Subject: Floor-column pneumatic lifting manipulator

Hello,

We are a young firm that supplies lifting aids to machining shops. Two pilot customers still have people carrying castings and gearboxes between pallets, benches and machines. They want a floor-standing, air-powered manipulator: the machine carries the weight, and the operator guides it by handles. The first two must be in their plants in six months, then we expect 60 a year. We aim to sell at 32,000 euros, so building one should cost no more than 16,000. There is no money for tooling.

It must lift 100 kg, gripper included, through 1,500 mm, with a reach of 2,545 mm from the column's centre to the axis about which the load turns. The tool face has to come down to 250 mm above the floor and rise to at least 1,500 mm, at 0.4 m/s or more. The arm should turn at least 300 degrees about its column. The load's centre may lie 300 mm off the middle of the tool face. Every pick weighs something different, so the balance must set itself. Moving a load steadily up or down should take no more than 50 N.

If air or power fails, or someone presses stop, load and arm stay where they are and the grip holds. Parked, the arm must withstand a 150 N push at the handles. If a load slips off, the handles may rise 200 mm at most.

The plants are indoors, 5 to 40 °C, with dust and oil mist, and make one lift a minute over two shifts. They have 6 bar air and 230 V. The foot must stand within a 750 mm circle on a 250 mm concrete slab, under 3.7 m of clear height. The hoist for installation takes 500 kg.

We supply the grippers. They have an ISO 9409-1-100-6-M8 face and two air lines, one to close and one to open.

Regards,
Head of Operations

---

## What the load does to the arm

The payload weighs 981 N. Lying 300 mm off the tool face, it puts 981 × 0.3 = 294 N m on the handle. The face stands 285 mm in front of the last axis, so the longest lever from the column is 2,545 + 285 + 300 = 3,130 mm, or 3.1 kN m. I allow another 3.2 kN m for the arm itself, an estimate to be weighed. The column and its bearings therefore see about 6.3 kN m.

## Rigid arm, plumb cylinder

| Choice | Taken | Weighed against it | Why that loses |
|---|---|---|---|
| Carrying the load | Rigid parallelogram, then a forearm | Rope balancer on a jib | A rope cannot hold the 294 N m |
| Cylinder to lever | Plumb cylinder pulling a guided yoke with a level slot | Cylinder pinned at both ends, its foot 1,000 mm below the lever | 1.7 % weak with the arm at the top: 0.017 × 10.3 kN × 350/1,500 = 41 N at the handles, most of the 50 N allowed |
| Bore | 200 mm | 160 mm | Needs 5.4 bar; I expect 4.9 bar at full lifting flow |
| Link pivots | Ball bearings | Bronze bushes, friction 0.1 | 45 N at the handles from the payload alone |
| Head | Welded plate | Casting | Needs a pattern before the first machine |

Two links of 1,500 mm, 165 mm apart, swing 30° each way and give 1,500 mm of lift. With 145 mm to the elbow and a 900 mm forearm, the reach is 2,545 mm. The links keep the elbow's axis upright. An offset load pushes and pulls along them, and twists them when the forearm stands sideways, but it does not upset the balance.

## Lifting at one pressure

The lower link runs on behind its pivot as a 350 mm tail. A 72 mm roller there runs in the yoke's level slot, so only upright force passes and the balance pressure is the same at every height. Arm and payload ask 10.3 kN of the rod. The rod side has 303 cm², which makes 3.4 bar. A relief valve at 4.2 bar caps the pull at 12.7 kN.

The roller strays up to 32 mm from the rod's line. A size 35 ball guide takes that moment, and the clevis pin floats 2 mm each way so that rod and guide do not fight.

A spring-applied rod lock holds 22 kN, 2.1 times the need. It can also brake that hard, so I check the load path at about twice its static load.

## Links, column and foot

- **Lower link:** 76.2 mm square tube, 4.76 mm wall. In front of the lever cheeks it carries 2.4 kN × 1.27 m = 3.05 kN m; over 28.4 cm³ that is 107 MPa. With axial load and a hard stop it reaches about 260 MPa, so it is S355. Each pick loads the welds at the cheeks' front ends by 981 × 1.27/28.4 = 44 MPa, once a minute; their fatigue life has to be worked out before release.
- **Pivots:** the payload's couple is 981 × 1.63/0.165 = 9.7 kN. Each pivot has two sealed 3207 bearings on a 35 mm pin.
- **Column:** 215.9 × 7.94 mm tube. The payload tilts its top by 0.9 mrad, which lowers the tool face 2.5 mm.
- **Foot:** six M20 resin anchors on a 450 mm circle, 175 mm deep. The worst one pulls 4 × 6.3/(6 × 0.45) = 9.3 kN.

## Three joints turned by hand

The price aim rules out motors here. Each joint has two tapered roller bearings, back to back. At the column they are 30216s, 174 mm over their outer faces: 6.3 kN m/0.174 m = 36 kN.

Identical spring-applied calipers, 3.2 kN each, park the joints. With a friction of 0.35, still to be tested:

| Joint | 150 N push asks | Brake holds |
|---|---|---|
| Column, two calipers | 446 N m | 659 N m |
| Elbow | 199 N m | 268 N m |
| Wrist | 64 N m | 268 N m |

## Self-setting balance and a lost load

A load cell above the tool flange weighs each pick, and a controller sets the cylinder pressure to suit. The cell is compensated to 400 N m.

If the load falls off, a speed monitor trips at 3 m/s² or 0.6 m/s without needing cell or controller. The rod lock bites 75 ms later. By estimate the arm rises about 40 mm, and a slow runaway may reach 150 mm.

A spring-closed valve shuts the cylinder's port, and a rupture valve behind it closes at 1,200 Nl/min, above the 910 Nl/min that leaves when a full load comes down at full speed. The gripper valve is bistable and has its own 0.35 l air receiver, to keep the grip through a loss of power or air. For how long isn't shown: the leakage of valve, lines and gripper has to be set against those 0.35 l, and the receiver enlarged if they fall short.

## Stock plate and tube for 60 a year

| Pieces | Material | Process | What it asks of the shape |
|---|---|---|---|
| Foot, column, head frame | Mostly S235 | Plasma, laser, saw, weld | Flat plates; pin holes bored after welding |
| Links, lever, forearm | Mostly S355 | Saw, plasma, mill, weld | Bearing seats bored right through; circlips as shoulders |
| Spindles, pins | 42CrMo4 | Turn, grind | Round, with tapped ends or a nut thread |
| Brake discs | S355 | Laser, grind | Flat rings |
| Yoke | Wear steel, 450 HB | Plasma, mill | Hard slot for the roller |
| Barrel | Stainless 304 | Bought honed, sawn | Plain tube with lead-ins |
| Cylinder caps, piston | Aluminium 6061-T6 | Mill, turn | Square caps on four tie rods |
| Tool flange | C45 | Turn, mill | ISO face below, stem into the load cell |
| Covers, cabinet, handle case | DC01 | Laser, fold, weld | Single-sheet folds, powder coated |

Bearings, guide, calipers, rod lock, valves, sensors, foam pads and controls are bought, except for one small circuit board in the handle box.

## Hoses across moving joints

Mains climbs the column and passes through the hollow slew spindle. One conduit runs inside the lower link, then loops across the elbow pivot's axis so that lifting only flexes it. Its leads drop through the elbow spindle, and a second conduit hangs free from the forearm to the drop arm. The air hose still loops from the column to the cabinet on the head, with slack lying on the floor.

## Assembly and service

1. Set the base and its anchor studs, bolt on the column and shim it plumb at the anchor nuts.
2. Bolt on the slew unit, crane up the head frame, then raise the cylinder into it.
3. Pin in the links and slide in the rear wall with guide and yoke.
4. Add elbow, forearm, drop arm and handle box, then the cabinet, hoses and steel pipes; the thin pipe is bent by hand once it is through its gland.

Jack screws set the elbow plumb. Each swivel has a grease nipple. A drift through a plugged hole in the column cap holds the slew nut when its bearings are reset.

## Check against the brief

| Target | Verdict |
|---|---|
| 100 kg | Met by calculation in normal work, 12.7 kN of pull for the 10.3 kN asked; a hard stop puts about 28 kN on each bearing of the lower head pivot, close to what it can stand at rest, so that is to be tested with the proof load |
| 1,500 mm lift | Met: 2 × 1,500 × sin 30° = 1,500 mm, just as the yoke meets its buffers |
| Reach 2,545 mm | Met only with links level; **missed** at both ends of the lift, 2,344 mm. Is that enough there? If not, the forearm must grow by 201 mm, and brakes, column, links and pivots be worked out again: the payload's couple on the pivots rises to 981 × 1.83/0.165 = 10.9 kN, and the lower head pivot has little to spare in a hard stop |
| Tool face 250 to 1,500 mm | Met: 183 to 1,683 mm |
| 0.4 m/s | To be tested; sized for 0.49 m/s |
| 300° about the column | Met: 330° between the stops; that the air hose stands this twist inside the column is to be tested |
| Load 300 mm off centre | Met at rest: 294 of 400 N m; a hard stop can double it, and the cell's overload stop must take that, to be tested |
| Self-setting balance, 50 N | To be tested; each 100 N of cylinder friction costs 23 N |
| Holding on stop or failure | Rod lock 2.1 times the need, to be tested; how long the grip holds isn't shown yet. A burst in the regulator's pilot line or in its feed to the cylinder would sink the arm by about 55 mm, so both are steel pipe, and its inlet and the supply of its pilot air have a check valve each. A burst further up takes at most 1,200 Nl/min, or 20 Nl/s, until they shut: in an assumed 20 ms 0.4 Nl, which is 3 mm of stroke or 13 mm at the tool, to be tested |
| 150 N push | To be tested: at a friction of 0.35 the weakest joint holds 201 N, and it needs at least 0.26, with oil mist about |
| Lost load, 200 mm | To be tested |
| Dust, oil mist, 5 to 40 °C, duty | To be tested; pivots and swivels are sealed |
| 6 bar, 230 V | 230 V met: the controls draw about 1.2 of their supply's 2.5 A. 6 bar not shown: the pressure switch trips under 4.5 bar, and the 4.9 bar at full lifting flow is only expected; the pressure lost in service unit and hose has to be worked out, and the hose widened if need be, and with it the spindle's bore and bush, which have only 1 mm to spare |
| 750 mm foot | Drum met, 665 mm; **missed** for the slack hose, which lies outside it and needs a guard, which would lie outside too. It must instead go up inside the column and through the spindle's 25 mm bore beside the mains cable (12 + 8 = 20 mm), where the bush leaves 21 mm. Its way into the column and from the spindle to the cabinet has to be worked out; its twisting is to be tested |
| 250 mm slab | Anchor depth fits; pull-out to be tested on site |
| 3.7 m height | Met: 3,316 mm with the arm up |
| 500 kg hoist | Met in sections: about 630 kg in all, the head about 250 kg, both estimates |
| Gripper face and air lines | Met: six M8 on a 100 mm circle round a 63 mm pilot, and two couplings, one to close and one to open |
| 16,000 euros | Not costed, which must be done before release; served by stock plate and tube, hand-turned joints and one caliper type |
| Six months, no tooling | No moulds or patterns; dates to be confirmed |

The handles rise and fall with the tool, from 370 to 1,870 mm, so the operator stoops at the lowest picks: **missed**. Upright grips 500 mm tall must bring his hands to 870 mm, with the up, down and stop buttons repeated at their tops; their footing on the handle box and the buttons' housing and wiring have to be worked out.

With the arm down, the forearm's underside is at 1,346 mm, in the way of heads. Foam pads 25 mm thick therefore line it, and its sides from 340 mm off the elbow outward; the lowest come down to 1,321 mm. The controller parks the empty arm only with its links level or higher, the pads at 1,321 + 750 = 2,071 mm; a stop or a failure can still leave it lower. To know the height, it reads one channel of the stroke sensor. If it disturbed that channel, the two would differ and the speed monitor would trip. Spent grease at the elbow has to be wiped out with its cover off.

The model that follows has neither the air hose inside the column nor the upright grips yet. Both hold up its release, as do the fatigue life of the lower link's welds and the costing; the forearm's length waits for the buyer's answer.

design.py (build123d, millimetres) builds the pieces and their assembly, and ends with product, the parts list, where each made piece names the folder of its shop programs. Part 1 of 5:

FILE: design.py
"""Floor-column pneumatic lifting manipulator: 100 kg, 2545 mm to the wrist axis, 1500 mm of lift."""
import functools
import math
from collections import namedtuple

from build123d import *


# ------------------------------------------------------------------ how holes and turned shapes are listed
UP, DOWN, EAST, WEST, NORTH, SOUTH = (0, 0, 1), (0, 0, -1), (1, 0, 0), (-1, 0, 0), (0, 1, 0), (0, -1, 0)
PITCH = {3: 0.5, 4: 0.7, 5: 0.8, 6: 1, 8: 1.25, 10: 1.5, 12: 1.75, 16: 2, 20: 2.5}
CLEAR = {3: 3.4, 4: 4.5, 5: 5.5, 6: 6.6, 8: 9, 10: 11, 12: 13.5, 16: 17.5}
RUN_OUT = 3  # pitches that a tap drill goes past a blind thread
POINT = 0.3  # length of a drill's point, in diameters
Holes = namedtuple("Holes", "d at depth way pitch blind")
Round = namedtuple("Round", "outer bore grooves edge", defaults=((), (), 0.5))  # steps and grooves: (diameter, from z, to z)
Swivel = namedtuple("Swivel", "name bore outside width cone cup land seal spread sleeve pitch lock")
Lock = namedtuple("Lock", "size nut high notch washer t tab")  # KM nut and MB washer to ISO 2982; notch and tab: (width, depth)
Circlip = namedtuple("Circlip", "bore t wide root groove")  # DIN 472: the ring's thickness and greatest width, the groove's diameter and width
Wedge = namedtuple("Wedge", "x long high angle reach")  # the anvil of an end stop: its middle lies x from the axis, and each face stands reach off a radius at angle


def plain(d, at, depth, way=DOWN, blind=False):
    return Holes(d, at, depth, way, 0, blind)


def tapped(d, at, depth, way=DOWN, blind=True, pitch=None):
    return Holes(d, at, depth, way, pitch or PITCH[d], blind)


def drill_size(holes):
    """The stock drill for these holes, or for their thread."""
    core = holes.d - holes.pitch
    return core if not holes.pitch else round(core, 1) if core < 13 else round(2 * core) / 2


def reamed(holes):
    """Blind reamed holes, and the drilled ones that run on under them."""
    return holes, holes._replace(d=holes.d - 0.5, depth=holes.depth + 1, blind=True)


def half_width(wedge, x=0):
    """Half a wedge's width, x from its middle."""
    angle = math.radians(wedge.angle)
    return ((wedge.x + x) * math.sin(angle) - wedge.reach) / math.cos(angle)


def polar(r, angle, z=0):
    return (r * math.cos(math.radians(angle)), r * math.sin(math.radians(angle)), z)


def circle_of(d, count, z, start=0):
    return [polar(d / 2, start + 360 * k / count, z) for k in range(count)]


def grid(xs, ys, zs):
    return [(x, y, z) for x in xs for y in ys for z in zs]


def both(v, about=0):
    return (about - v, about + v)


def on(z, points):
    return [(p[0], p[1], z) for p in points]


# ------------------------------------------------------------------ stock plate
T2, T3, T5, T6, T10, T13, T16, T19, T25, T32 = 1.9, 3.04, 4.76, 6.35, 9.53, 12.7, 15.88, 19.05, 25.4, 31.75
SHEET_R = 2  # inside radius of all folds in 1.9 sheet
BORE_EDGE = 0.8  # lead-in of the pin holes

# ------------------------------------------------------------------ axes and pose
UPPER_Z, LINK_GAP, LINK_L = 2520, 165, 1500
LOWER_Z = UPPER_Z - LINK_GAP
LIFT, LIFT_MOST = -10.5, 30
ELBOW_REACH, KNUCKLE_DROP, ELBOW = 145, 234, 63
FOREARM_L, FOREARM_DROP, WRIST = 900, 63, -25
TAIL_L = 350

# ------------------------------------------------------------------ the three swivels: tapered roller bearings back to back
A1 = Swivel("30216", 80, 140, 28.25, 26, 22, 100, 12, 174, 16, 2, Lock(16, 105, 15, (8, 3.5), 112, 1.75, (10, 3.5)))
A3 = Swivel("30212", 60, 110, 23.75, 22, 19, 75, 10, 100, 14, 2, Lock(12, 80, 11, (7, 3), 86, 1.5, (8, 2.5)))
A4 = Swivel("30209", 45, 85, 20.75, 19, 16, 60, 8, 157, 29, 1.5, Lock(9, 65, 10, (6, 2.5), 69, 1.25, (6, 2.5)))
SEAT_GRIP, BALL_GRIP = 0.04, 0.02  # a seat is this much under its ring: about P7 for a cup, M6 for a ball bearing
BALL_CLIP, CUP_CLIP = Circlip(72, 2.5, 6.4, 75, 2.65), Circlip(85, 3, 7.2, 88.5, 3.15)  # the shoulders of seats that are bored right through after welding
SEAL_GAP, SPINDLE_BORE, PILOT_D, PILOT_L = 2, 25, 50, 5
DISC_T, DISC_D, SLEW_DISC_D = 9, 275, 330
TAB_PLAY = 0.5  # under a washer's tab, in its slot
POST_D, POST_H, POST_STUD, POST_HOLE_D, POST_R, LUG_L, LUG_H = 26, 12, 21, 12.2, 80, 38.1, 24  # the wrist's stop
BUFFER_D, BUFFER_H, SLEW_BUFFER_D, LIFT_BUFFER_D = 40, 30, 50, 75
CALIPER_THIN, CALIPER_THICK, CALIPER_W, CALIPER_JAW, PAD_D, PAD_GAP = 29, 45, 60, 35, 30, 0.5
CALIPER_BOLTS = grid([23], both(17), [0])
SLEW_CALIPER_ANGLES = both(15)  # two calipers hold 660 N m, 230 N at the grips
BUSH_HOLE_D, TUBE_HOLE_D = 25, 16  # for the rubber bushes of cables and of air tubes


def housing_bore(s, start, end):
    """Two cup seats with a shoulder between them, for a swivel whose first cone stands on z = 0."""
    seat = s.outside - SEAT_GRIP
    return [(seat, start, s.width), (s.outside - round((s.outside - s.bore) / 4), s.width, s.spread - s.width), (seat, s.spread - s.width, end)]


def clip_grooves(clip, low, high):
    """Grooves for two circlips whose outer faces, on which the bearings stand, are at low and high."""
    return [(clip.root, low + clip.t - clip.groove, low + clip.t), (clip.root, high - clip.t, high - clip.t + clip.groove)]


def spindle_shape(s, steps, bore):
    """The given flange end, then the bearing seat, a thread relief under the sleeve and the lock nut's thread."""
    thread = s.spread + s.sleeve - 1
    end = thread + math.ceil(s.lock.t + s.lock.high) + 3
    return Round([*steps, (s.bore, 0, end)], [(bore, steps[0][1], end)], [(s.bore - 1.6 * s.pitch, thread - round(2.5 * s.pitch), thread)], 1)


# ------------------------------------------------------------------ base and column
BASE_D, BASE_H, BASE_HOLE_D, FLOOR_HOLE_D = 665, 110, 180, 300
RIM_H = BASE_H - T19
FOOT_D, FOOT_CIRCLE, RIB_COUNT, RIB_ANGLE = 530, 450, 6, 15
FOOT_TOP = BASE_H + T19
RIB_H, RIB_R, RIB_TOE, RIB_TIP, SNIPE = 375, 250, 14, 14, 12
ANCHORS, ANCHOR_HOLE_D, ANCHOR_TOP = circle_of(FOOT_CIRCLE, 6, 0, 30), 24, 175  # their nuts stand on the flange, where they are slackened to shim the column plumb
ANCHOR_TUBE_D, ANCHOR_TUBE_L = 38.1, RIM_H - T13
WEB_FROM = 160
FOOT_TAPS = tapped(16, circle_of(FOOT_CIRCLE, 6, T19), T19, blind=False)
FOOT_HOLES = plain(CLEAR[16], FOOT_TAPS.at, T19)
COLUMN_D, COLUMN_WALL, COLUMN_TOP = 215.9, 7.94, 1866
CAP_D, CAP_H = 254, 60
COLUMN_L = COLUMN_TOP - CAP_H - FOOT_TOP
SLEW_D, SLEW_FLANGE_D, SLEW_FLANGE_T, SLEW_CIRCLE, SLEW_SPIGOT = 170, 250, 20, 215, 6
CAP_SHAPE = Round([(199.5, -10, 0), (CAP_D, 0, CAP_H)], [(150, -10, CAP_H - SLEW_SPIGOT - 1), (SLEW_D + 0.1, CAP_H - SLEW_SPIGOT - 1, CAP_H)], (), 3)
CAP_TAPS = tapped(16, circle_of(SLEW_CIRCLE, 8, CAP_H, 22.5), 28)
NUT_WAY_ANGLE, NUT_WAY_Z = 45, 39  # a drift through here holds the slew's nut while the head is turned to set the bearings
NUT_WAY = plain(25, [polar(CAP_D / 2, NUT_WAY_ANGLE, NUT_WAY_Z)], 55, polar(-1, NUT_WAY_ANGLE))
CHANNEL_W, CHANNEL_H, CHANNEL_L, CHANNEL_Z, CHANNEL_ANGLE = 127, 38.1, 400, 900, 25  # carries both isolators on the column's back
CHANNEL_OUT = math.sqrt((COLUMN_D / 2) ** 2 - (CHANNEL_W / 2 - T5) ** 2) + CHANNEL_H
SERVICE_UNITS, SERVICE_PITCH = {"Air service unit": -125, "Main switch": 125}, 96  # heights from the channel's middle
CHANNEL_TAPS = tapped(4, grid(both(SERVICE_PITCH / 2), [0], SERVICE_UNITS.values()), T5, NORTH, False)
BASE_EARTH_TAP = tapped(6, [(24, 0, 5)], T5, NORTH, False)
CHANNEL_WAY = plain(40, [(0, 0, SERVICE_UNITS["Main switch"])], T5, NORTH)
COLUMN_WAY = plain(BUSH_HOLE_D, [polar(COLUMN_D / 2, CHANNEL_ANGLE, CHANNEL_Z + SERVICE_UNITS["Main switch"] - FOOT_TOP)], COLUMN_WALL + 1, polar(-1, CHANNEL_ANGLE))

# ------------------------------------------------------------------ A1, slew
HEAD_Z = 2100
SLEW_DISC_Z = HEAD_Z - CALIPER_THIN - DISC_T
SLEW_SHOULDER_Z = SLEW_DISC_Z - A1.seal - SEAL_GAP
SLEW_FOOT = SLEW_SHOULDER_Z - COLUMN_TOP  # the housing is drawn from the upper cone downward
SLEW_ENDS = (-A1.seal - SEAL_GAP, SLEW_FOOT + SLEW_SPIGOT)
SLEW_SHAPE = Round([(SLEW_D, SLEW_ENDS[0], SLEW_FOOT - SLEW_FLANGE_T), (SLEW_FLANGE_D, SLEW_FOOT - SLEW_FLANGE_T, SLEW_FOOT), (SLEW_D, SLEW_FOOT, SLEW_ENDS[1])],
                   housing_bore(A1, *SLEW_ENDS), (), 1)
SLEW_HOLES = plain(CLEAR[16], on(SLEW_FOOT, CAP_TAPS.at), SLEW_FLANGE_T)
SLEW_DISC_TAPS = tapped(6, circle_of(155, 8, SLEW_ENDS[0]), 13, UP)
GREASE_TAP = tapped(6, [(0, -SLEW_D / 2, A1.spread / 2)], 24, NORTH, False)
SLEW_DISC_HOLES = plain(CLEAR[6], on(DISC_T, SLEW_DISC_TAPS.at), DISC_T)
SLEW_DISC_BORE, KEY_WELL_D = 104, 26
SLEW_FACE = SLEW_SHOULDER_Z - HEAD_Z
SLEW_SPINDLE = spindle_shape(A1, [(A1.bore - 0.05, SLEW_FACE - 10, SLEW_FACE), (SLEW_D, SLEW_FACE, SLEW_FACE + 20), (A1.land, SLEW_FACE + 20, 0)], SPINDLE_BORE)
SLEW_SPINDLE_TAPS = tapped(16, circle_of(135, 8, SLEW_FACE, 22.5), 20, UP, False)
SLEW_SLEEVE = Round([(A1.land, 0, A1.sleeve)], [(A1.bore + 0.05, 0, A1.sleeve)], (), 1)
STOP_ANGLE, STOP_Z = 45, COLUMN_TOP + SLEW_FLANGE_T  # the slew's stop: a seat under four of the flange screws, an arm on it, a buffer each side
STOP_SEAT_BORE, STOP_SEAT_SIDE = SLEW_D + 6, [(20, 122), (70, 122), (168, 30)]
STOP_SEAT_HOLES = plain(CLEAR[16], [p for p in on(T16, CAP_TAPS.at) if p[0] > 0], T16)
STOP_ARM_X, STOP_ARM_H, STOP_R = (98, 238), 50.8, 211  # arm and buffers pass inside the rod lock
STOP_ARM_TAP = tapped(10, [(STOP_R, T25 / 2, STOP_ARM_H / 2)], T25, SOUTH, False)
SLEW_WEDGE = Wedge(213, 50.8, 63.5, 15, T25 / 2 + BUFFER_H)

# ------------------------------------------------------------------ head; side plates are drawn with y above the head's underside
HEAD_W, HEAD_H, HEAD_FRONT, HEAD_REAR = 270, 586, -117, 535
HEAD_IN = HEAD_W - 2 * T16
FLOOR_T, WALL_T = 24, 12  # faced where the spindle and the guide rail bear
HANGER_X, HANGER_DROP, HANGER_R = 245, 230, 30
CYLINDER_X, CYLINDER_Z = 335, HEAD_Z - HANGER_DROP
WINDOW_AT, WINDOW_SIZE = (355, 295), (220, 400)
HOSE_HOLE_AT, HOSE_HOLE_D = (0, 115), 44
PIN_D, PIN_PLAY, ADJUST_D = 35, 0.02, 43
JACK_X, JACK_Z, JACK_OUT, JACK_BAR, JACK_L, JACK_PITCH = 68, UPPER_Z + 20, 12.7, 25.4, 64, 38
LEVEL_W, LEVEL_BELOW, LEVEL_ABOVE = 80, 55, 45
LID_SCREW_Z, LID_SKIRT, LID_SCREW_X = 2672, 32, (-82, 123, 260, 500)
LID_GAP = 0.5  # inside each skirt, so that the lid drops over the painted frame; its screws draw the skirts in
JACK_TAPS = tapped(12, grid(both(JACK_X), both(JACK_PITCH / 2, JACK_Z - HEAD_Z), [T16]), T16, blind=False)
LID_TAPS = tapped(6, grid(LID_SCREW_X, [LID_SCREW_Z - HEAD_Z], [T16]), T16, blind=False)
WINDOW_TAPS = tapped(8, grid(both(130, WINDOW_AT[0]), both(230, WINDOW_AT[1]), [T16]), T16, blind=False)
REGULATOR_TAPS = tapped(6, grid(both(72, 355), [-190], [T16]), T16, blind=False)
EARTH_TAP = tapped(8, [(-88, 45, T16), (515, -158, T16)], T16, blind=False)  # for bonding leads
SPARE_TAPS = tapped(5, grid(both(24, 170), [517], [T16]), T16, blind=False)
FRONT_TAPS = tapped(5, grid([HEAD_FRONT], (45, 545), [T16 / 2]), 11, EAST)
REAR_TAPS = tapped(8, grid([HEAD_REAR], (-185, 50, 285, 520), [T16 / 2]), 16, WEST)
JACK_HOLES = plain(CLEAR[12], grid([0], both(JACK_PITCH / 2), [JACK_BAR]), JACK_BAR)
JACK_TAP = tapped(12, [(JACK_BAR / 2, 0, JACK_OUT)], JACK_BAR, WEST, False)
FLOOR_HOLES = plain(CLEAR[16], on(FLOOR_T, SLEW_SPINDLE_TAPS.at), FLOOR_T)
FLOOR_TAPS = tapped(8, [tuple(Vector(SLEW_DISC_D / 2 + x, y, FLOOR_T).rotate(Axis.Z, angle)) for angle in SLEW_CALIPER_ANGLES for x, y, _ in CALIPER_BOLTS], FLOOR_T, blind=False)
HEAD_EARTH_TAP, FLOOR_CLIP_TAPS = tapped(6, [(205, -85, FLOOR_T)], 14), tapped(5, [(130, -80, FLOOR_T), (115, 30, FLOOR_T)], 11)
TIE_W, TIE_X, TIE_H, FRONT_TIE_Z = 76.2, (424, 318), 38.1, 2665  # the lower and the upper buffer stand near the line of the rod
TIE_TAP = tapped(12, [(0, 0, T32 / 2)], T32, blind=False)
EYE_TAPS = tapped(12, grid([0], both(70), [-T32 / 2]), T32, UP, False)  # under the lid, for the eye bolts that the head is craned by
FRONT_TIE_TAPS = tapped(5, grid([-T25 / 2], both(20), [0]), 11, EAST)
FRONT_EYE_TAPS = tapped(12, on(TIE_H / 2, EYE_TAPS.at), 22)
SLOT_W, SLOT_Z, SLOT_R = 132, (2152, 2644), 40

# ------------------------------------------------------------------ lift cylinder, 200 bore; tie rods on the ISO 15552 square of 175
BORE_D, BARREL_D, CYLINDER_SQ, TIE_ROD_SQ = 200, 209.55, 220, 175  # the barrel is bought as honed cylinder tube, bore H8
HEAD_CAP_T, END_CAP_T, CAP_R, SPIGOT_L, SPIGOT_PLAY = 48, 26, 10, 10, 0.1
YOKE_TRAVEL, PISTON_H = TAIL_L * math.sin(math.radians(LIFT_MOST)), 36
OVERTRAVEL = 20  # left to the piston at each end when the yoke meets its buffer, which gives 15 at most
BARREL_L = round(2 * (YOKE_TRAVEL + OVERTRAVEL + SPIGOT_L) + PISTON_H)
BARREL_Z = CYLINDER_Z - HEAD_CAP_T - BARREL_L
CAP_GROOVE = (194.3, 3, 8)  # for a 3.5 cord: root, from and to along the spigot
LEAD_L, ROD_LEAD_L, LEAD_ANGLE, GLAND_LEAD_L, GLAND_LEAD_ANGLE = 2.5, 1.3, 20, 2, 30  # cones that lead the seals into the barrel, over the rod and into the head cap
LEAD_RISE, ROD_LEAD_RISE, GLAND_LEAD_RISE = (long * math.tan(math.radians(angle)) for long, angle in ((LEAD_L, LEAD_ANGLE), (ROD_LEAD_L, LEAD_ANGLE), (GLAND_LEAD_L, GLAND_LEAD_ANGLE)))
TIE_RODS, TIE_ROD_L, NUT_WELL_D, NUT_WELL_H = grid(both(TIE_ROD_SQ / 2), both(TIE_ROD_SQ / 2), [0]), 515, 38, 20
HEAD_CAP_HOLES = plain(CLEAR[16], on(HEAD_CAP_T, TIE_RODS), HEAD_CAP_T)
HEAD_CAP_TAPS = tapped(12, grid(both(42), both(97), [HEAD_CAP_T]), 26)
PORT_Z, PORT_Y, PORT_D, G_HALF, G_THREE_QUARTERS, G_PITCH = 24, -62, 16, 20.955, 26.441, 1.814
FUSE_AT, FUSE_L = 14, 16  # the rupture valve is screwed into the port, behind the port valve
PORT_TAP = tapped(G_HALF, [(0, -CYLINDER_SQ / 2, PORT_Z)], FUSE_AT + FUSE_L + 3, NORTH, True, G_PITCH)  # ISO 228 G1/2
PORT_WAY = plain(PORT_D, PORT_TAP.at, CYLINDER_SQ / 2 + PORT_Y + PORT_D / 2, NORTH, True)
PORT_DROP = plain(PORT_D - 2, [(0, PORT_Y, -SPIGOT_L)], SPIGOT_L + PORT_Z, UP, True)
END_CAP_TAPS = tapped(16, TIE_RODS, END_CAP_T, blind=False)
VENT_TAP = tapped(G_THREE_QUARTERS, [(0, 0, SPIGOT_L)], SPIGOT_L + END_CAP_T, blind=False, pitch=G_PITCH)  # ISO 228 G3/4
ROD_LOCK_D, ROD_LOCK_H, ROD_LOCK_PILOT, ROD_LOCK_WELL_H = 180, 125, 4, 15  # the lift's brake stands on the head cap, centred by the gland
ROD_LOCK_TAPS = tapped(10, circle_of(150, 6, HEAD_CAP_T), 24)
MOUNT_T, MOUNT_END, ROD_WELL_D = 18, HEAD_REAR - 2, ROD_LOCK_D + 5  # the plate is faced, and stays clear of the rear wall
MOUNT_NOSE, MOUNT_NOSE_W = 184, 28  # carries the slew's wedge
MOUNT_HOLES = plain(CLEAR[12], on(MOUNT_T, HEAD_CAP_TAPS.at), MOUNT_T)
ROD_D, ROD_SPIGOT, PISTON_WELL = 38.1, 3, 20  # inside of the cylinder
GLAND_D, GLAND_LIP_D, GLAND_LIP, WIPER_D, WIPER_H = 60, 70, 6, 46, 6
CAP_BORE_L = SPIGOT_L + HEAD_CAP_T
GLAND_L = CAP_BORE_L + ROD_LOCK_PILOT
ROD_GROOVE, GLAND_GROOVE = (ROD_D + T6, 18, 23.5), (GLAND_D - 4, 30, 33.5)
GLAND_SHAPE = Round([(GLAND_LIP_D - 0.2, 0, GLAND_LIP), (GLAND_D + 0.06, GLAND_LIP, GLAND_L)], [(ROD_D + 0.1, 0, GLAND_L - WIPER_H), (WIPER_D, GLAND_L - WIPER_H, GLAND_L)], [ROD_GROOVE, GLAND_GROOVE])
BAND_GROOVE, PISTON_GROOVE = (197, 5, 17), (185, 20.5, 31)
ROD_SEAT = PISTON_H - ROD_SPIGOT
SEAT_GROOVE = (27, ROD_SEAT - 1.9, ROD_SEAT)  # a 2.5 cord here keeps the air from passing along the screw
PISTON_SHAPE = Round([(BORE_D - 0.6, 0, PISTON_H)], [(31, 0, PISTON_WELL), (21, PISTON_WELL, SEAT_GROOVE[1]), SEAT_GROOVE, (ROD_D + 0.1, ROD_SEAT, PISTON_H)], [BAND_GROOVE, PISTON_GROOVE])

# ------------------------------------------------------------------ yoke, clevis and guide
ROLLER_D, ROLLER_W, YOKE_SLOT = 72, 29, 72.2
YOKE_FRONT, YOKE_THROAT, YOKE_HALF, YOKE_EYE_R, YOKE_R, YOKE_PLATE_T = -55, 58, 86, 32, 12, 18
GUIDE_H, RAIL_W, RAIL_H, RAIL_L, CARRIAGE_W, CARRIAGE_L = 48, 34, 29, 540, 100, 138
YOKE_BACK = HEAD_REAR - GUIDE_H - YOKE_PLATE_T - CYLINDER_X
CLEVIS_PIN_D, CLEVIS_W, CLEVIS_T, CLEVIS_TOP, CLEVIS_L, CLEVIS_SOCKET = 25, 63.5, 50.8, 28, 76, 8
EYE_SLOT_W, EYE_FLOAT = CLEVIS_PIN_D + 0.1, 2  # the pin floats each way in the yoke, and the yoke sideways in the fork, so that rod and rail don't fight
CLEVIS_GAP, CLEVIS_THROAT, CLEVIS_R = 34, 44, 8.5
CLEVIS_EYE = plain(CLEVIS_PIN_D, [(0, CLEVIS_W / 2, 0)], CLEVIS_W, SOUTH)
CLEVIS_SEAT = plain(ROD_D + 0.1, [(0, 0, -CLEVIS_L)], CLEVIS_SOCKET, UP)
CLEVIS_TAP = tapped(20, CLEVIS_SEAT.at, CLEVIS_L - CLEVIS_THROAT + CLEVIS_R, UP, False)
ROD_L = LOWER_Z - YOKE_HALF - CLEVIS_L - (BARREL_Z + BARREL_L / 2 + PISTON_H / 2) + ROD_SPIGOT + CLEVIS_SOCKET
ROD_TAPS = [tapped(20, [(0, 0, ROD_L)], 38), tapped(20, [(0, 0, 0)], 35, UP)]
YOKE_TAPS = tapped(12, grid([YOKE_BACK], (-60, 0, 60), [T32 / 2]), 28, WEST)
YOKE_PLATE_W, YOKE_PLATE_L = 101.6, 2 * YOKE_HALF - 10
YOKE_PLATE_HOLES, HEAD_WELL_D, HEAD_WELL_H = plain(CLEAR[12], [(0, y, YOKE_PLATE_T) for _, y, _ in YOKE_TAPS.at], YOKE_PLATE_T), 20, 12.5
CARRIAGE_HOLES = plain(CLEAR[10], grid(both(41), both(31), [YOKE_PLATE_T]), YOKE_PLATE_T)  # size 35 flange carriage, 82 x 62
RAIL_HOLES = plain(CLEAR[8], grid([0], [LOWER_Z - HEAD_Z + 80 * k for k in range(-3, 4)], [WALL_T]), WALL_T)
WALL_HOLES = plain(CLEAR[8], grid(both((HEAD_W - T16) / 2), [y for _, y, _ in REAR_TAPS.at], [WALL_T]), WALL_T)
CLEVIS_PIN = Round([(34, -5, 0), (CLEVIS_PIN_D - 0.04, 0, CLEVIS_W + 0.3)], (), (), 1)
CLEVIS_PIN_TAP = tapped(12, [(0, 0, CLEVIS_W + 0.3)], 20)
STRIKER_D, SINK_D = LIFT_BUFFER_D + 1, 18  # a disc on each edge of the yoke meets the whole face of its buffer
STRIKER_HOLE = plain(CLEAR[8], [(0, 0, T6)], T6)
STRIKER_TAPS = [tapped(8, [(x - CYLINDER_X, side * YOKE_HALF, T32 / 2)], 12, (0, -side, 0)) for x, side in zip(TIE_X, (-1, 1))]
TRACK_Y, TRACK_RISE, TRACK_PITCH, TRACK_H, MAGNET_GAP = -85, 20, 550, 21, 3  # the stroke sensor stands on the rear wall beside the rail, and an arm on the yoke plate carries its magnet
MAGNET_L, MAGNET_W, MAGNET_H, MAGNET_PITCH, ARM_W, ARM_Y = 28, 22, 10, 16, 38.1, (TRACK_Y - 15, -22)
TRACK_Z = LOWER_Z - YOKE_PLATE_L / 2 - T6 - MAGNET_H / 2 + TRACK_RISE
TRACK_TAPS = tapped(4, grid([TRACK_Y], both(TRACK_PITCH / 2, TRACK_Z - HEAD_Z), [WALL_T]), WALL_T, blind=False)
ARM_TAPS = tapped(4, grid((-43, -29), [-YOKE_PLATE_L / 2], [YOKE_PLATE_T / 2]), 11, NORTH)
ARM_HOLES = plain(CLEAR[4], [(z, x, 0) for x, _, z in ARM_TAPS.at], T6)
MAGNET_X = YOKE_PLATE_T + GUIDE_H - TRACK_H - MAGNET_GAP - MAGNET_W / 2
MAGNET_TAPS = tapped(4, grid([MAGNET_X], both(MAGNET_PITCH / 2, TRACK_Y), [0]), T6, blind=False)

# ------------------------------------------------------------------ parallelogram
LINK_SQ, LINK_R, EYE_D, EYE_W, EYE_BACK = 76.2, 9.5, 88.9, 120, 45
BALL_D, BALL_W, SPACER_D = 72, 27, 44  # 3207 bearings
SPACER_FLANGE_D, SPACER_COLLAR_D, SPACER_FLANGE_T = 64, BALL_D - 0.8, 8  # a flange spans the levelling hole; a collar keeps the inner spacer in line for the pin
LOWER_START, STRAP_X = 95, 325
VENT_X = 183
LINK_VENT, CHEEK_PLUG = plain(6, [(-VENT_X, -LINK_SQ / 2, 0)], T5, NORTH), plain(10, [(-VENT_X, 0, T16)], T16)  # a vent for welding, and a hole for a plug weld
CABLE_WAY_X, LINK_CLIP_X = 1090, 1230  # the conduit leaves the lower link's far side through a bush, and is clipped before its loop
CABLE_WAY = plain(40, [(-CABLE_WAY_X, LINK_SQ / 2, 0)], T5, SOUTH)
LINK_CLIP_TAP = tapped(5, [(-LINK_CLIP_X, LINK_SQ / 2, 20)], T5, SOUTH, False)
CRUSH_D, CRUSH_WALL, CRUSH_WELD_D = 19.05, 3.4, 25  # a tube through each link takes the strap bolt's clamp
STRAP_HOLES = [plain(CRUSH_D, [(-STRAP_X, side * LINK_SQ / 2, 0)], T5, (0, -side, 0)) for side in (-1, 1)]
CHEEK_FRONT, CHEEK_HALVES, CHEEK_PAST, BOSS_GAP = 230, (30, 70, 38), 42, 0.1
BALL_SEAT, BALL_Y = BALL_D - BALL_GRIP, EYE_W / 2 - BALL_W
BOSS_SHAPE = Round([(EYE_D, *both(EYE_W / 2))], [(BALL_SEAT, *both(EYE_W / 2))], clip_grooves(BALL_CLIP, *both(BALL_Y)))
STRAP_W, BUSH_D, BUSH_L, JOURNAL_D, JOURNAL_L, COLLAR_T = 50, 25, 10, 20, 10.3, 4
STRAP_SLEEVE = Round([(32, 0, COLLAR_T), (JOURNAL_D - 0.04, COLLAR_T, COLLAR_T + JOURNAL_L)], [(12.2, 0, COLLAR_T + JOURNAL_L)], (), 0.3)
STRAP_WASHER = Round([(34, 0, 3)], [(12.5, 0, 3)], (), 0.3)
END_WASHER = Round([(55, 0, 6)], [(13, 0, 6)], (), 1)
PIN_NIP = 0.4  # a pin is shorter than its stack, so that the end washers clamp it

# ------------------------------------------------------------------ A3, elbow; z from the block's underside
BLOCK_L, BLOCK_W, BLOCK_H = 139.7, 127, 147
KNUCKLE_SLOPE, KNUCKLE_R, KNUCKLE_BORE = 37, 46, PIN_D + 0.06
ELBOW_SHOULDER = A3.seal + SEAL_GAP
BLOCK_SHAPE = Round((), housing_bore(A3, -ELBOW_SHOULDER, BLOCK_H - ELBOW_SHOULDER), (), 1)
BLOCK_BOLTS = [(x, z) for x in both(50) for z in (26, 74, 122)]
BLOCK_TAPS = [tapped(12, [(x, side * BLOCK_W / 2, z - ELBOW_SHOULDER) for x, z in BLOCK_BOLTS], 18, (0, -side, 0)) for side in (-1, 1)]
BLOCK_DOWELS, DOWEL_D, DOWEL_L = [(-50, 50), (50, 98)], 12, 24  # flush with the plates and painted over
BLOCK_DOWEL_HOLES = [plain(DOWEL_D, [(x, side * BLOCK_W / 2, z - ELBOW_SHOULDER) for x, z in BLOCK_DOWELS], 16, (0, -side, 0)) for side in (-1, 1)]
BLOCK_GREASE_TAP = tapped(6, [(-BLOCK_L / 2, 0, A3.spread / 2)], 23, EAST, False)
STOP_BAR_W, STOP_BAR_X, STOP_BAR_Z = 76.2, 189, -58  # the elbow's stop: a bar between ears of the plates, and under it a wedge whose buffers meet the forearm's sides
EAR = [(125, 0), (140, STOP_BAR_Z - 1), (232, STOP_BAR_Z - 1)]
STOP_BAR_TAPS = [tapped(10, grid(both(22), [side * BLOCK_W / 2], [T25 / 2]), 18, (0, -side, 0)) for side in (-1, 1)]
EAR_HOLES = plain(CLEAR[10], [(STOP_BAR_X + x, STOP_BAR_Z + z, T10) for x, _, z in STOP_BAR_TAPS[0].at], T10)
BRACKET_Z = 9
BRACKET_TAPS = tapped(8, grid([-BLOCK_L / 2], both(48), [BRACKET_Z - ELBOW_SHOULDER]), 16, EAST)
KNUCKLE_HOLES = plain(CLEAR[12], [(x, z, T10) for x, z in BLOCK_BOLTS], T10)
DOWEL_BORE = DOWEL_D + 0.02  # a slip fit: the plates slide onto the dowels, which are pressed into the block
KNUCKLE_DOWEL_HOLES = plain(DOWEL_BORE, on(T10, BLOCK_DOWELS), T10)
CONDUIT_TAP = tapped(25, [(45, 185, T10)], T10, blind=False, pitch=1.5)  # the conduit ends in the far plate, and its brake line divides under the cover
COVER_L, COVER_SCREWS, COVER_HOLE_AT = 190, (25, 160), 42
TEE_AT, TEE_PITCH = (140, -30, 0), 24
COVER_TAPS = tapped(5, [(polar(s, KNUCKLE_SLOPE)[0] - BLOCK_L / 2, polar(s, KNUCKLE_SLOPE)[1] + BLOCK_H, T10 / 2) for s in COVER_SCREWS], 10, polar(1, KNUCKLE_SLOPE - 90))
ELBOW_FLANGE_D, ELBOW_FLANGE_T, ELBOW_DISC_Z = 200, 15, 40  # heights from the forearm's top
ELBOW_FACE = ELBOW_FLANGE_T - FOREARM_DROP - ELBOW_SHOULDER
ELBOW_SEAT = ELBOW_DISC_Z - FOREARM_DROP - ELBOW_SHOULDER
ELBOW_SPINDLE = spindle_shape(A3, [(PILOT_D - 0.05, ELBOW_FACE - PILOT_L, ELBOW_FACE), (ELBOW_FLANGE_D, ELBOW_FACE, ELBOW_SEAT), (A3.land, ELBOW_SEAT, 0)], SPINDLE_BORE)
ELBOW_FLANGE_TAPS = tapped(16, circle_of(165, 4, ELBOW_FACE, 45), ELBOW_SEAT - ELBOW_FACE, UP, False)
ELBOW_DISC_TAPS = tapped(8, circle_of(105, 4, ELBOW_SEAT, 45), 14)
ELBOW_SLEEVE = Round([(A3.land, 0, A3.sleeve)], [(A3.bore + 0.05, 0, A3.sleeve)], (), 1)
ELBOW_DISC_HOLES = plain(CLEAR[8], on(DISC_T, ELBOW_DISC_TAPS.at), DISC_T)
BRACKET_TOP = ELBOW_DISC_Z - FOREARM_DROP + DISC_T + CALIPER_THICK
BRACKET_W, BRACKET_L, BRACKET_R, BRACKET_TAPER = 120, 110, 8, 45
BRACKET_HOLES = [plain(CLEAR[8], [(BLOCK_L / 2 - DISC_D / 2 - x, y, T6) for x, y, _ in CALIPER_BOLTS], T6),
                 plain(CLEAR[8], [(-T6, y, BRACKET_Z - BRACKET_TOP) for _, y, _ in BRACKET_TAPS.at], T6, EAST)]

# ------------------------------------------------------------------ forearm and A4, wrist; z from the forearm's top
FOREARM_W, FOREARM_H, FOREARM_TAIL = 76.2, 127, 72
ELBOW_WEDGE = Wedge(208, 38.1, 57.15, 24, FOREARM_W / 2 + BUFFER_H)
ELBOW_WEDGE_TAPS = [tapped(10, [(0, side * half_width(ELBOW_WEDGE), BUFFER_D / 2)], 12.5, polar(1, side * (ELBOW_WEDGE.angle - 90))) for side in (-1, 1)]
FOREARM_FLANGE = Round([(ELBOW_FLANGE_D, 0, ELBOW_FLANGE_T)], [(PILOT_D, 0, ELBOW_FLANGE_T)], (), 1)
FOREARM_FLANGE_HOLES = plain(CLEAR[16], on(ELBOW_FLANGE_T, ELBOW_FLANGE_TAPS.at), ELBOW_FLANGE_T)
FOREARM_WAY, CONDUIT_Y, TUBE_Y = plain(32, [(0, 0, 0)], FOREARM_H), 3.5, -9.5  # conduit and wrist brake's tube drop side by side through two bushes
TUBE_CLIP_TAPS = tapped(5, grid((-110, -370, -630), [-FOREARM_W / 2], [-90]), T5, NORTH, False)
FOAM_L, FOAM_W, FOAM_H, FOAM_X, FOAM_Z = 238, 64, 25, (-700, -460, -220), -43  # pads against knocked heads: three under the forearm, and two on each side, clear of the elbow's buffers
FOAM_SCREWS = grid(both(80), [0], [FOAM_H])
FOAM_TAPS = [tapped(5, [(x + s, 0, -FOREARM_H) for x in FOAM_X for s, _, _ in FOAM_SCREWS], T5, UP, False),
             *[tapped(5, [(x + s, side * FOREARM_W / 2, FOAM_Z) for x in FOAM_X[:2] for s, _, _ in FOAM_SCREWS], T5, (0, -side, 0), False) for side in (-1, 1)]]
GUSSET_TOP, GUSSET_FOOT, GUSSET_H = 58, 16, 118
WRIST_D, WRIST_SHOULDER = 104, -122
WRIST_ENDS = (-A4.seal - SEAL_GAP, A4.spread + A4.seal + SEAL_GAP)
WRIST_SHAPE = Round([(WRIST_D, WRIST_ENDS[0], 4 - WRIST_SHOULDER), (WRIST_D - 3, 4 - WRIST_SHOULDER, WRIST_ENDS[1])], [(A4.outside - SEAT_GRIP, *WRIST_ENDS)],
                    clip_grooves(CUP_CLIP, A4.width, A4.spread - A4.width), 1)
WRIST_GREASE_ANGLE = -75
WRIST_GREASE_TAP = tapped(6, [polar(WRIST_D / 2, WRIST_GREASE_ANGLE, A4.spread / 2)], 16, polar(-1, WRIST_GREASE_ANGLE), False)
FOREARM_END = FOREARM_L - math.sqrt((WRIST_D / 2) ** 2 - (FOREARM_W / 2 - T5) ** 2)
WRIST_DISC_Z, WRIST_CALIPER, WRIST_LUG_Z = T10 + CALIPER_THICK, -26, 27
PAD_X, PAD_W = (DISC_D / 2 - 30, DISC_D / 2 + 38), 110
PAD_HOLES = plain(CLEAR[8], [(DISC_D / 2 + x, y, T10) for x, y, _ in CALIPER_BOLTS], T10)
HUB_FACE = WRIST_DISC_Z - WRIST_SHOULDER - A4.spread
HUB_SHAPE = Round([(A4.land, 0, 12), (96, 12, HUB_FACE), (A4.land, HUB_FACE, A4.sleeve)], [(A4.bore + 0.05, 0, A4.sleeve)], (), 1)
HUB_TAPS = tapped(6, circle_of(80, 6, HUB_FACE, 30), HUB_FACE - 12, blind=False)
WRIST_DISC_HOLES = plain(CLEAR[6], on(DISC_T, HUB_TAPS.at), DISC_T)
POST_HOLE = plain(POST_HOLE_D, [(POST_R, 0, DISC_T)], DISC_T)
KEY_W, KEY_H, KEY_L, KEY_DEPTH, KEYWAY_R, KEY_Z = 14, 9, 25, 5.5, 3.5, A4.spread + 13.5  # DIN 6885
DROP_TOP, DROP_FLANGE_T, DROP_D, DROP_END, DROP_SOCKET = -200, 24, 82.55, -770, 6
WRIST_FACE = DROP_TOP - WRIST_SHOULDER
WRIST_SPINDLE = spindle_shape(A4, [(PILOT_D - 0.05, WRIST_FACE - PILOT_L, WRIST_FACE), (130, WRIST_FACE, -50), (100, -50, -12), (A4.land, -12, 0)], SPINDLE_BORE)
WRIST_TAPS = tapped(8, circle_of(108, 6, WRIST_FACE, 30), 18, UP)
TOMMY_HOLES = [plain(12, [polar(50, a, -31)], 10, polar(-1, a), True) for a in range(0, 360, 90)]

# ------------------------------------------------------------------ drop arm; -x is toward the operator
DROP_FLANGE = Round([(127, 0, DROP_FLANGE_T)], [(DROP_D + 0.4, 0, DROP_SOCKET), (PILOT_D, DROP_SOCKET, DROP_FLANGE_T)], (), 1)
DROP_HOLES = plain(CLEAR[8], on(DROP_FLANGE_T, WRIST_TAPS.at), DROP_FLANGE_T)
DROP_L = DROP_TOP - DROP_FLANGE_T + DROP_SOCKET - DROP_END
DROP_CLIP_ANGLE, DROP_CLIP_Z = 60, -270
DROP_CLIP_TAP = tapped(5, [polar(DROP_D / 2, DROP_CLIP_ANGLE, DROP_CLIP_Z - DROP_END)], T5 + 0.5, polar(-1, DROP_CLIP_ANGLE), False)
SADDLE_Z, SADDLE_W, SADDLE_H, SADDLE_BACK, RIB_REACH, RIB_PITCH = -403, 146, 105, 52, 15, 76
SADDLE_TAPS = tapped(12, grid(both(56), both(36), [T16]), T16, blind=False)
SADDLE_RIB_W = 92  # the ribs end between the saddle's threads, so that drill, tap and screws run out freely
PIPE_FLANGE_HOLES = plain(CLEAR[12], on(T10, SADDLE_TAPS.at), T10)
PIPE_D, PIPE_WALL, PIPE_R, HANDLE_REACH, HANDLE_TOP = 60.3, 3.9, 120, 285, -936
PIPE_START = SADDLE_BACK + T16 + T10
PIPE_RUN, PIPE_FALL = HANDLE_REACH - PIPE_START, SADDLE_Z - HANDLE_TOP - T10
PIPE_GUSSET = (70, 22)
HANDLE_FLANGE_SQ, VENT_D = 100, 20
HANDLE_FLANGE_HOLES = plain(CLEAR[10], grid(both(37), both(37), [T10]), T10)

# ------------------------------------------------------------------ boxes: x to the right and y up as the operator sees them, z toward the operator
BOX_W, BOX_H, BOX_D, BOX_Z, BOX_RIB_W = 230, 190, 78, -674, 210
BOX_POSTS = grid(both(92), both(72), [0])
BOX_RIB_TAPS = tapped(5, grid([-SADDLE_BACK], both(92), [T10 / 2]), 10, EAST)
BOX_BUTTONS, BUTTON_HOLE_D = grid([38], both(53), [0]), 22.3
BOX_UNITS = {"Junction strip": (-45, 25), "Gripper valve": (-45, -35)}
BOX_UNIT_PITCH = 60
BOX_INLET, BOX_SIDE_GLAND, BOX_OUTLETS = (-45, BOX_H / 2, -40), (BOX_W / 2, 5, -40), [(15, -BOX_H / 2, -40), (50, -BOX_H / 2, -40)]
BOX_TOP_GLAND = (62, BOX_H / 2, -40)
WORK_PORTS = grid(both(11), [-35], [15])  # of the gripper valve; its two lines drop behind the bent pipe to couplings on the handle case's back
BOX_AIR_OUTLETS = [(BOX_UNITS["Gripper valve"][0] + x, -BOX_H / 2, T2 - BOX_D + z) for x, _, z in WORK_PORTS]
COUPLINGS_AT = (BOX_UNITS["Gripper valve"][0], -125)
CASE_W, CASE_H, CASE_D, BAR_W, FRAME_GAP = 282, 334, 150, 139.7, 1  # the frame is screwed to the case's top, and stands clear of its other walls
SIDE_BAR_X, TOP_BAR_Y = CASE_W / 2 - T2 - FRAME_GAP - T13 / 2, CASE_H / 2 - T2 - T13 / 2
BOTTOM_BAR_Y = 2 * FRAME_GAP - TOP_BAR_Y
END_BAR_L, SIDE_BAR_ENDS = 2 * SIDE_BAR_X - T13, (BOTTOM_BAR_Y - T13 / 2, TOP_BAR_Y + T13 / 2)
SIDE_PANEL_Y, END_PANEL_X = (-93, 43, 108), both(93)
SIDE_BAR_TAPS = tapped(5, grid([0], SIDE_PANEL_Y, [0]), 11)
END_BAR_TAPS = tapped(5, grid(END_PANEL_X, [0], [0]), 11)
GRIP_BOLTS, GRIP_FLANGE, BAR_D, BAR_WALL, GRIP_SPAN, GRIP_D = grid(both(17), both(48), [0]), (56, 120), 25.4, 2.4, 592, 34
GRIP_X, GRIP_Z, GRIP_FLANGE_R = SIDE_BAR_X + T13 / 2, -50, 6
GRIP_WINDOW = (*(size + 2 * FRAME_GAP for size in GRIP_FLANGE), GRIP_FLANGE_R + FRAME_GAP)  # the flanges pass the case and bear on the frame
GRIP_TAPS = tapped(6, [(T13 / 2, y, x + GRIP_Z) for x, y, _ in GRIP_BOLTS], T13, WEST, False)
HANDLEBAR_L = GRIP_SPAN / 2 - GRIP_X - T6 - 3
TOP_BAR_TAPS = tapped(10, [(x, T13 / 2, y - CASE_D / 2) for x, y, _ in HANDLE_FLANGE_HOLES.at], T13, SOUTH, False)
TOP_GLAND_TAPS = tapped(12, [(72, T13 / 2, -115), (92, T13 / 2, -85)], T13, SOUTH, False, 1.5)
TOP_LAMP_TAP = tapped(16, [(80, T13 / 2, -28)], T13, SOUTH, False, 1.5)
NOTICE_W, NOTICE_H, NOTICE_FOOT, NOTICE_LEAN = 108, 68, 22, 10
NOTICE_TAPS = tapped(4, grid(both(40), [T13 / 2], [-9]), T13, SOUTH, False)
CELL_D, CELL_H, CELL_BORE, CELL_CIRCLE, STEM_D, STEM_SPIGOT, FLANGE_GAP, TOOL_FLANGE_T = 105, 35, 25, 89, 60, 4, 2, 18
CELL_TAPS = tapped(6, [(x, T13 / 2, y - CASE_D / 2) for x, y, _ in circle_of(CELL_CIRCLE, 8, 0, 22.5)], T13, SOUTH, False)
STEM_HOLE = plain(STEM_D + 2, [(0, T13 / 2, -CASE_D / 2)], T13, SOUTH)
STEM_TOP = TOOL_FLANGE_T + FLANGE_GAP + T2 + 2 * FRAME_GAP + T13 + 1
# The tool face is ISO 9409-1-100-6-M8, with its 63 pilot and 8 dowel hole
TOOL_FLANGE = Round([(125, 0, TOOL_FLANGE_T), (STEM_D, TOOL_FLANGE_T, STEM_TOP), (CELL_BORE - 0.05, STEM_TOP, STEM_TOP + STEM_SPIGOT)], [(63, 0, 6), (16, 6, STEM_TOP + STEM_SPIGOT)])
TOOL_CIRCLE, STEM_CIRCLE = 100, 44
TOOL_TAPS, TOOL_DOWEL_HOLE = tapped(8, circle_of(TOOL_CIRCLE, 6, 0, 30), 10, UP), plain(8, [(TOOL_CIRCLE / 2, 0, 0)], 8, UP)
STEM_TAPS, STEM_DOWEL_HOLE = tapped(8, circle_of(STEM_CIRCLE, 4, STEM_TOP, 45), 19), plain(8, [(STEM_CIRCLE / 2, 0, STEM_TOP)], 11)
DISPLAY_Y, DISPLAY_SIZE, DISPLAY_POSTS = 80, (164, 50), grid(both(93), both(30), [0])
GUARD_H = 14  # the collar ends 5 under the mushroom's rim, so that a palm presses it home and fingers can twist it
STOP_AT, BUTTONS, SOCKET_AT, SOCKET_SIZE = (0, -2, 0), [(-108, 20, 0), (-108, -13, 0)], (0, -88, 0), (22, 9)
PANEL_SCREWS = grid(both(SIDE_BAR_X), SIDE_PANEL_Y, [0]) + grid(END_PANEL_X, [BOTTOM_BAR_Y], [0])
BOARD_SIZE, BOARD_R, BOARD_T, BOARD_Y, BOARD_POSTS = (110, 80), 2, 1.6, 20, grid(both(50), both(35), [0])
CLINCH_HOLE = {3: 4.2, 4: 5.4, 5: 6.4, 6: 8.7}
CABINET_W, CABINET_H, CABINET_D, CABINET_GAP, CABINET_X, CABINET_Z = 307, 575, 318, 18, 194, 2367
RETURNS = (28, 60)
DOOR_SCREWS, DOOR_LAMPS = grid((-137, 107), (-208, 0, 208), [0]), grid((-3, 52), [-192], [0])
CABINET_BOLTS = [(-CABINET_W / 2, y + HEAD_Z - CABINET_Z, CABINET_X - x) for x, y, _ in WINDOW_TAPS.at]
CABINET_SPACER = Round([(22, 0, CABINET_GAP)], [(CLEAR[8], 0, CABINET_GAP)])
MAINS_INLET, TRACK_INLET = (-CABINET_W / 2, -110, -105), (-CABINET_W / 2, 20, -168)
CABINET_GLANDS = {"harness": (-75, -120, 25), "air": (-110, -45, 20), "main": (-65, -200, 20), "pilot": (-115, -161, 12), "brake": (-60, -60, 12), "lock": (-25, -60, 12), "release": (-105, -240, 12), "sensor": (108, -280, 12)}
BACK_X, BACK_SIZE, BACK_POSTS, BACK_STAND = -16, (210, 520), grid(both(92), both(248), [0]), 12  # inside of the cabinet
STUD_D, DOOR_EARTH, FLOOR_EARTH, BACK_EARTH, BOX_EARTH = 4, (25, 205), (124, 100), (-92, 122), (-97, 25)  # press-in earth studs
DIN_Y, DIN_L, DIN_SCREWS = (185, 60), 196, both(91)
AIR_UNITS = {"Pilot regulator": (-62, -55, 68), "Valve manifold": (50, -35, 92), "Air distributor": (-45, -165, 90), "Receiver": (58, -165, 76)}  # x, y, pitch of the screws
RESERVE_AT = (45, 135)  # the brakes' receiver stands on the cabinet's floor
RESERVE_CLINCHES = grid(both(AIR_UNITS["Receiver"][2] / 2, RESERVE_AT[0]), [RESERVE_AT[1]], [0])
BACK_TAPS = tapped(4, grid(DIN_SCREWS, DIN_Y, [T3]) + [(x + s, y, T3) for x, y, pitch in AIR_UNITS.values() for s in both(pitch / 2)], T3, blind=False)


# ================================================================== features
ON_FLOOR, FROM_TOP = (Align.CENTER, Align.CENTER, Align.MIN), (Align.CENTER, Align.CENTER, Align.MAX)


def facing(at, way):
    """A place whose z points along way."""
    return Plane(origin=at, z_dir=way).location

def drill(*sets):
    """Cuts the listed holes; threads are plain at their major diameter, and blind holes end in the drill's point."""
    for holes in sets:
        core, deep = drill_size(holes), holes.depth + RUN_OUT * holes.pitch
        with Locations(*[facing(at, holes.way) for at in holes.at]):
            Cylinder(holes.d / 2, holes.depth, align=ON_FLOOR, mode=Mode.SUBTRACT)
            if holes.blind:
                Cylinder(core / 2, deep, align=ON_FLOOR, mode=Mode.SUBTRACT)
                with Locations((0, 0, deep)):
                    Cone(core / 2, 0, POINT * core, align=ON_FLOOR, mode=Mode.SUBTRACT)


def lead_in(d, points, way=DOWN, rise=BORE_EDGE, long=BORE_EDGE):
    """Opens the mouths of round holes in the active part to cones."""
    with Locations(*[facing(at, way) for at in points]):
        Cone(d / 2 + rise, d / 2, long, align=ON_FLOOR, mode=Mode.SUBTRACT)


def round_holes(d, points):
    """Round holes in the active sketch."""
    with Locations(*[p[:2] for p in points]):
        Circle(d / 2, mode=Mode.SUBTRACT)


def flank(steps, edge, out):
    """(r, z) along stepped cylinders with each outside corner chamfered; out is 1 on a shaft, -1 in a bore."""
    points = []
    for k, (d, start, end) in enumerate(steps):
        for z, way, other in ((start, 1, k - 1), (end, -1, k + 1)):
            rise = out * (d - steps[other][0]) / 2 if 0 <= other < len(steps) else 2 * edge
            c = min(edge, rise / 2)
            points += ([(d / 2 - out * c, z), (d / 2, z + way * c)] if c > 0 else [(d / 2, z)])[::way]
    return points


def groove_is_inside(shape, groove):
    root, start, _ = groove
    bore = [d for d, a, b in shape.bore if a <= start < b]
    return bool(bore) and root - bore[0] < next(d for d, a, b in shape.outer if a <= start < b) - root


def half_section(shape):
    """The section that a turned piece is revolved from; without an outside, that of its bore."""
    outer = flank(shape.outer, shape.edge, 1) if shape.outer else flank(shape.bore, shape.edge, -1)
    inner = flank(shape.bore, min(shape.edge, 1), -1) if shape.outer and shape.bore else [(0, outer[0][1]), (0, outer[-1][1])]
    with BuildSketch(Plane.XZ) as section:
        Polygon(*outer, *inner[::-1], align=None)
        for groove in shape.grooves:
            root, start, end = groove
            with Locations((root / 2, start)):
                Rectangle(10, end - start, align=(Align.MAX if groove_is_inside(shape, groove) else Align.MIN, Align.MIN), mode=Mode.SUBTRACT)
    return section.sketch


def folded(plane, points, t=T2, r=SHEET_R):
    """The section of folded sheet, from the corners of its middle line."""
    with BuildSketch(plane) as section:
        with BuildLine():
            FilletPolyline(*points, radius=r + t / 2)
        trace(line_width=t)
    return section.sketch


def corners_at(sketch, *points):
    return [sketch.vertices().sort_by_distance((*p, 0))[0] for p in points]


def turned(shape, *holes):
    with BuildPart() as piece:
        revolve(half_section(shape), Axis.Z)
        drill(*holes)
    return piece.part


def wedge_block(wedge, *holes):
    with BuildPart() as piece:
        with BuildSketch():
            side = [(x, half_width(wedge, x)) for x in both(wedge.long / 2)]
            Polygon(*[(x, -y) for x, y in side], *side[::-1], align=None)
        extrude(amount=wedge.high)
        drill(*holes)
    return piece.part


def spindle_body(s, shape):
    """Revolves a spindle into the active part, with the slot for its tab washer through the thread."""
    (wide, deep), thread, end = s.lock.tab, shape.grooves[0][2], shape.outer[-1][2]
    revolve(half_section(shape), Axis.Z)
    with BuildSketch(Plane.YZ.offset(-s.bore / 2)) as slot:
        with Locations((0, end)):
            SlotCenterToCenter(2 * (end - thread), wide, rotation=90)
    extrude(slot.sketch, deep + TAB_PLAY, EAST, mode=Mode.SUBTRACT)


def spacer_shape(length, wide=None, start=0):
    """A plain spacer, or one that has a flange of the diameter wide from start on."""
    steps = [(SPACER_D, 0, start), (wide, start, start + SPACER_FLANGE_T), (SPACER_D, start + SPACER_FLANGE_T, length)] if wide else [(SPACER_D, 0, length)]
    return Round([(d, a, b) for d, a, b in steps if b - a > 0.1], [(PIN_D + 0.2, 0, length)], (), 0.3)


def pin_shape(stack):
    half = (stack - PIN_NIP) / 2
    return Round([(PIN_D - PIN_PLAY, -half, half)], (), (), 1), tapped(12, [(0, 0, half)], 22), tapped(12, [(0, 0, -half)], 22, UP)


INNER_SPACER_L, HEAD_SPACER_L = EYE_W - 2 * BALL_W, (HEAD_IN - EYE_W) / 2 - 0.04
INNER_SPACER = spacer_shape(INNER_SPACER_L, SPACER_COLLAR_D, (INNER_SPACER_L - SPACER_FLANGE_T) / 2)
HEAD_SPACER = spacer_shape(HEAD_SPACER_L, SPACER_FLANGE_D, HEAD_SPACER_L - SPACER_FLANGE_T)
ELBOW_SPACER, ROLLER_SPACER = spacer_shape((BLOCK_W - EYE_W) / 2), spacer_shape((LINK_SQ - ROLLER_W) / 2 - 0.04)
# Head and roller spacers are faced to the measured width of their weldment; drawn at its nominal width
HEAD_PIN, ELBOW_PIN, ROLLER_PIN = pin_shape(HEAD_W + 2 * T19), pin_shape(BLOCK_W + 2 * T10), pin_shape(LINK_SQ + 2 * T16)


# ================================================================== base and column
def make_floor_plate():
    with BuildPart() as plate:
        with BuildSketch():
            Circle(BASE_D / 2 - T6 - 0.15)
            Circle(FLOOR_HOLE_D / 2, mode=Mode.SUBTRACT)
            round_holes(ANCHOR_HOLE_D, ANCHORS)
        extrude(amount=T13)
    return plate.part


def make_base_rim():
    with BuildPart() as rim:
        with BuildSketch():
            Circle(BASE_D / 2)
            Circle(BASE_D / 2 - T6, mode=Mode.SUBTRACT)
        extrude(amount=RIM_H)
    return rim.part


def make_base_web():
    with BuildPart() as web:
        with BuildSketch() as outline:
            with Locations((WEB_FROM, 0)):
                Rectangle(BASE_D / 2 - T6 - 0.15 - WEB_FROM, RIM_H - T13, align=Align.MIN)
            chamfer(outline.vertices().group_by(Axis.X)[-1], SNIPE)
        extrude(amount=T10)
    return web.part


def make_anchor_tube():
    """Takes an anchor's clamp down through the drum."""
    with BuildPart() as tube:
        with BuildSketch():
            Circle(ANCHOR_TUBE_D / 2)
            Circle(ANCHOR_TUBE_D / 2 - T6, mode=Mode.SUBTRACT)
        extrude(amount=ANCHOR_TUBE_L)
    return tube.part


def make_base_top():
    with BuildPart() as plate:
        with BuildSketch():
            Circle(BASE_D / 2)
            Circle(BASE_HOLE_D / 2, mode=Mode.SUBTRACT)
            round_holes(ANCHOR_HOLE_D, ANCHORS)
        extrude(amount=T19)
        drill(FOOT_TAPS)
    return plate.part


def make_foot_flange():
    with BuildPart() as flange:
        with BuildSketch():
            Circle(FOOT_D / 2)
            Circle(BASE_HOLE_D / 2, mode=Mode.SUBTRACT)
            round_holes(ANCHOR_HOLE_D, ANCHORS)
        extrude(amount=T19)
        drill(FOOT_HOLES)
    return flange.part


def make_column():
    with BuildPart() as pipe:
        with BuildSketch():
            Circle(COLUMN_D / 2)
            Circle(COLUMN_D / 2 - COLUMN_WALL, mode=Mode.SUBTRACT)
        extrude(amount=COLUMN_L)
        drill(COLUMN_WAY)
    return pipe.part


def make_foot_rib():
    foot = RIB_R - COLUMN_D / 2
    with BuildPart() as rib:
        with BuildSketch():
            Polygon((SNIPE, 0), (foot, 0), (foot, RIB_TOE), (RIB_TIP, RIB_H), (0, RIB_H), (0, SNIPE), align=None)
        extrude(amount=T13)
    return rib.part


def make_column_cap():
    return turned(CAP_SHAPE, CAP_TAPS, NUT_WAY)


def make_service_channel():
    with BuildPart() as channel:
        with BuildSketch():
            Rectangle(CHANNEL_W, CHANNEL_H, align=(Align.CENTER, Align.MIN))
            with Locations((0, T5)):
                Rectangle(CHANNEL_W - 2 * T5, CHANNEL_H, align=(Align.CENTER, Align.MIN), mode=Mode.SUBTRACT)
        extrude(amount=CHANNEL_L / 2, both=True)
        drill(CHANNEL_TAPS, BASE_EARTH_TAP, CHANNEL_WAY)
    return channel.part


# ================================================================== slew
def make_slew_housing():
    return turned(SLEW_SHAPE, SLEW_HOLES, SLEW_DISC_TAPS, GREASE_TAP)


def make_slew_spindle():
    with BuildPart() as spindle:
        spindle_body(A1, SLEW_SPINDLE)
        drill(SLEW_SPINDLE_TAPS)
    return spindle.part


def make_slew_sleeve():
    return turned(SLEW_SLEEVE)


def make_slew_disc():
    with BuildPart() as disc:
        with BuildSketch():
            Circle(SLEW_DISC_D / 2)
            Circle(SLEW_DISC_BORE / 2, mode=Mode.SUBTRACT)
            round_holes(KEY_WELL_D, CAP_TAPS.at)  # the key reaches the flange screws through these
        extrude(amount=DISC_T)
        drill(SLEW_DISC_HOLES)
    return disc.part


def make_stop_seat():
    with BuildPart() as seat:
        with BuildSketch() as outline:
            Polygon(*[(x, -y) for x, y in STOP_SEAT_SIDE], *STOP_SEAT_SIDE[::-1], align=None)
            fillet(outline.vertices(), 12)
            Circle(STOP_SEAT_BORE / 2, mode=Mode.SUBTRACT)
        extrude(amount=T16)
        drill(STOP_SEAT_HOLES)
    return seat.part
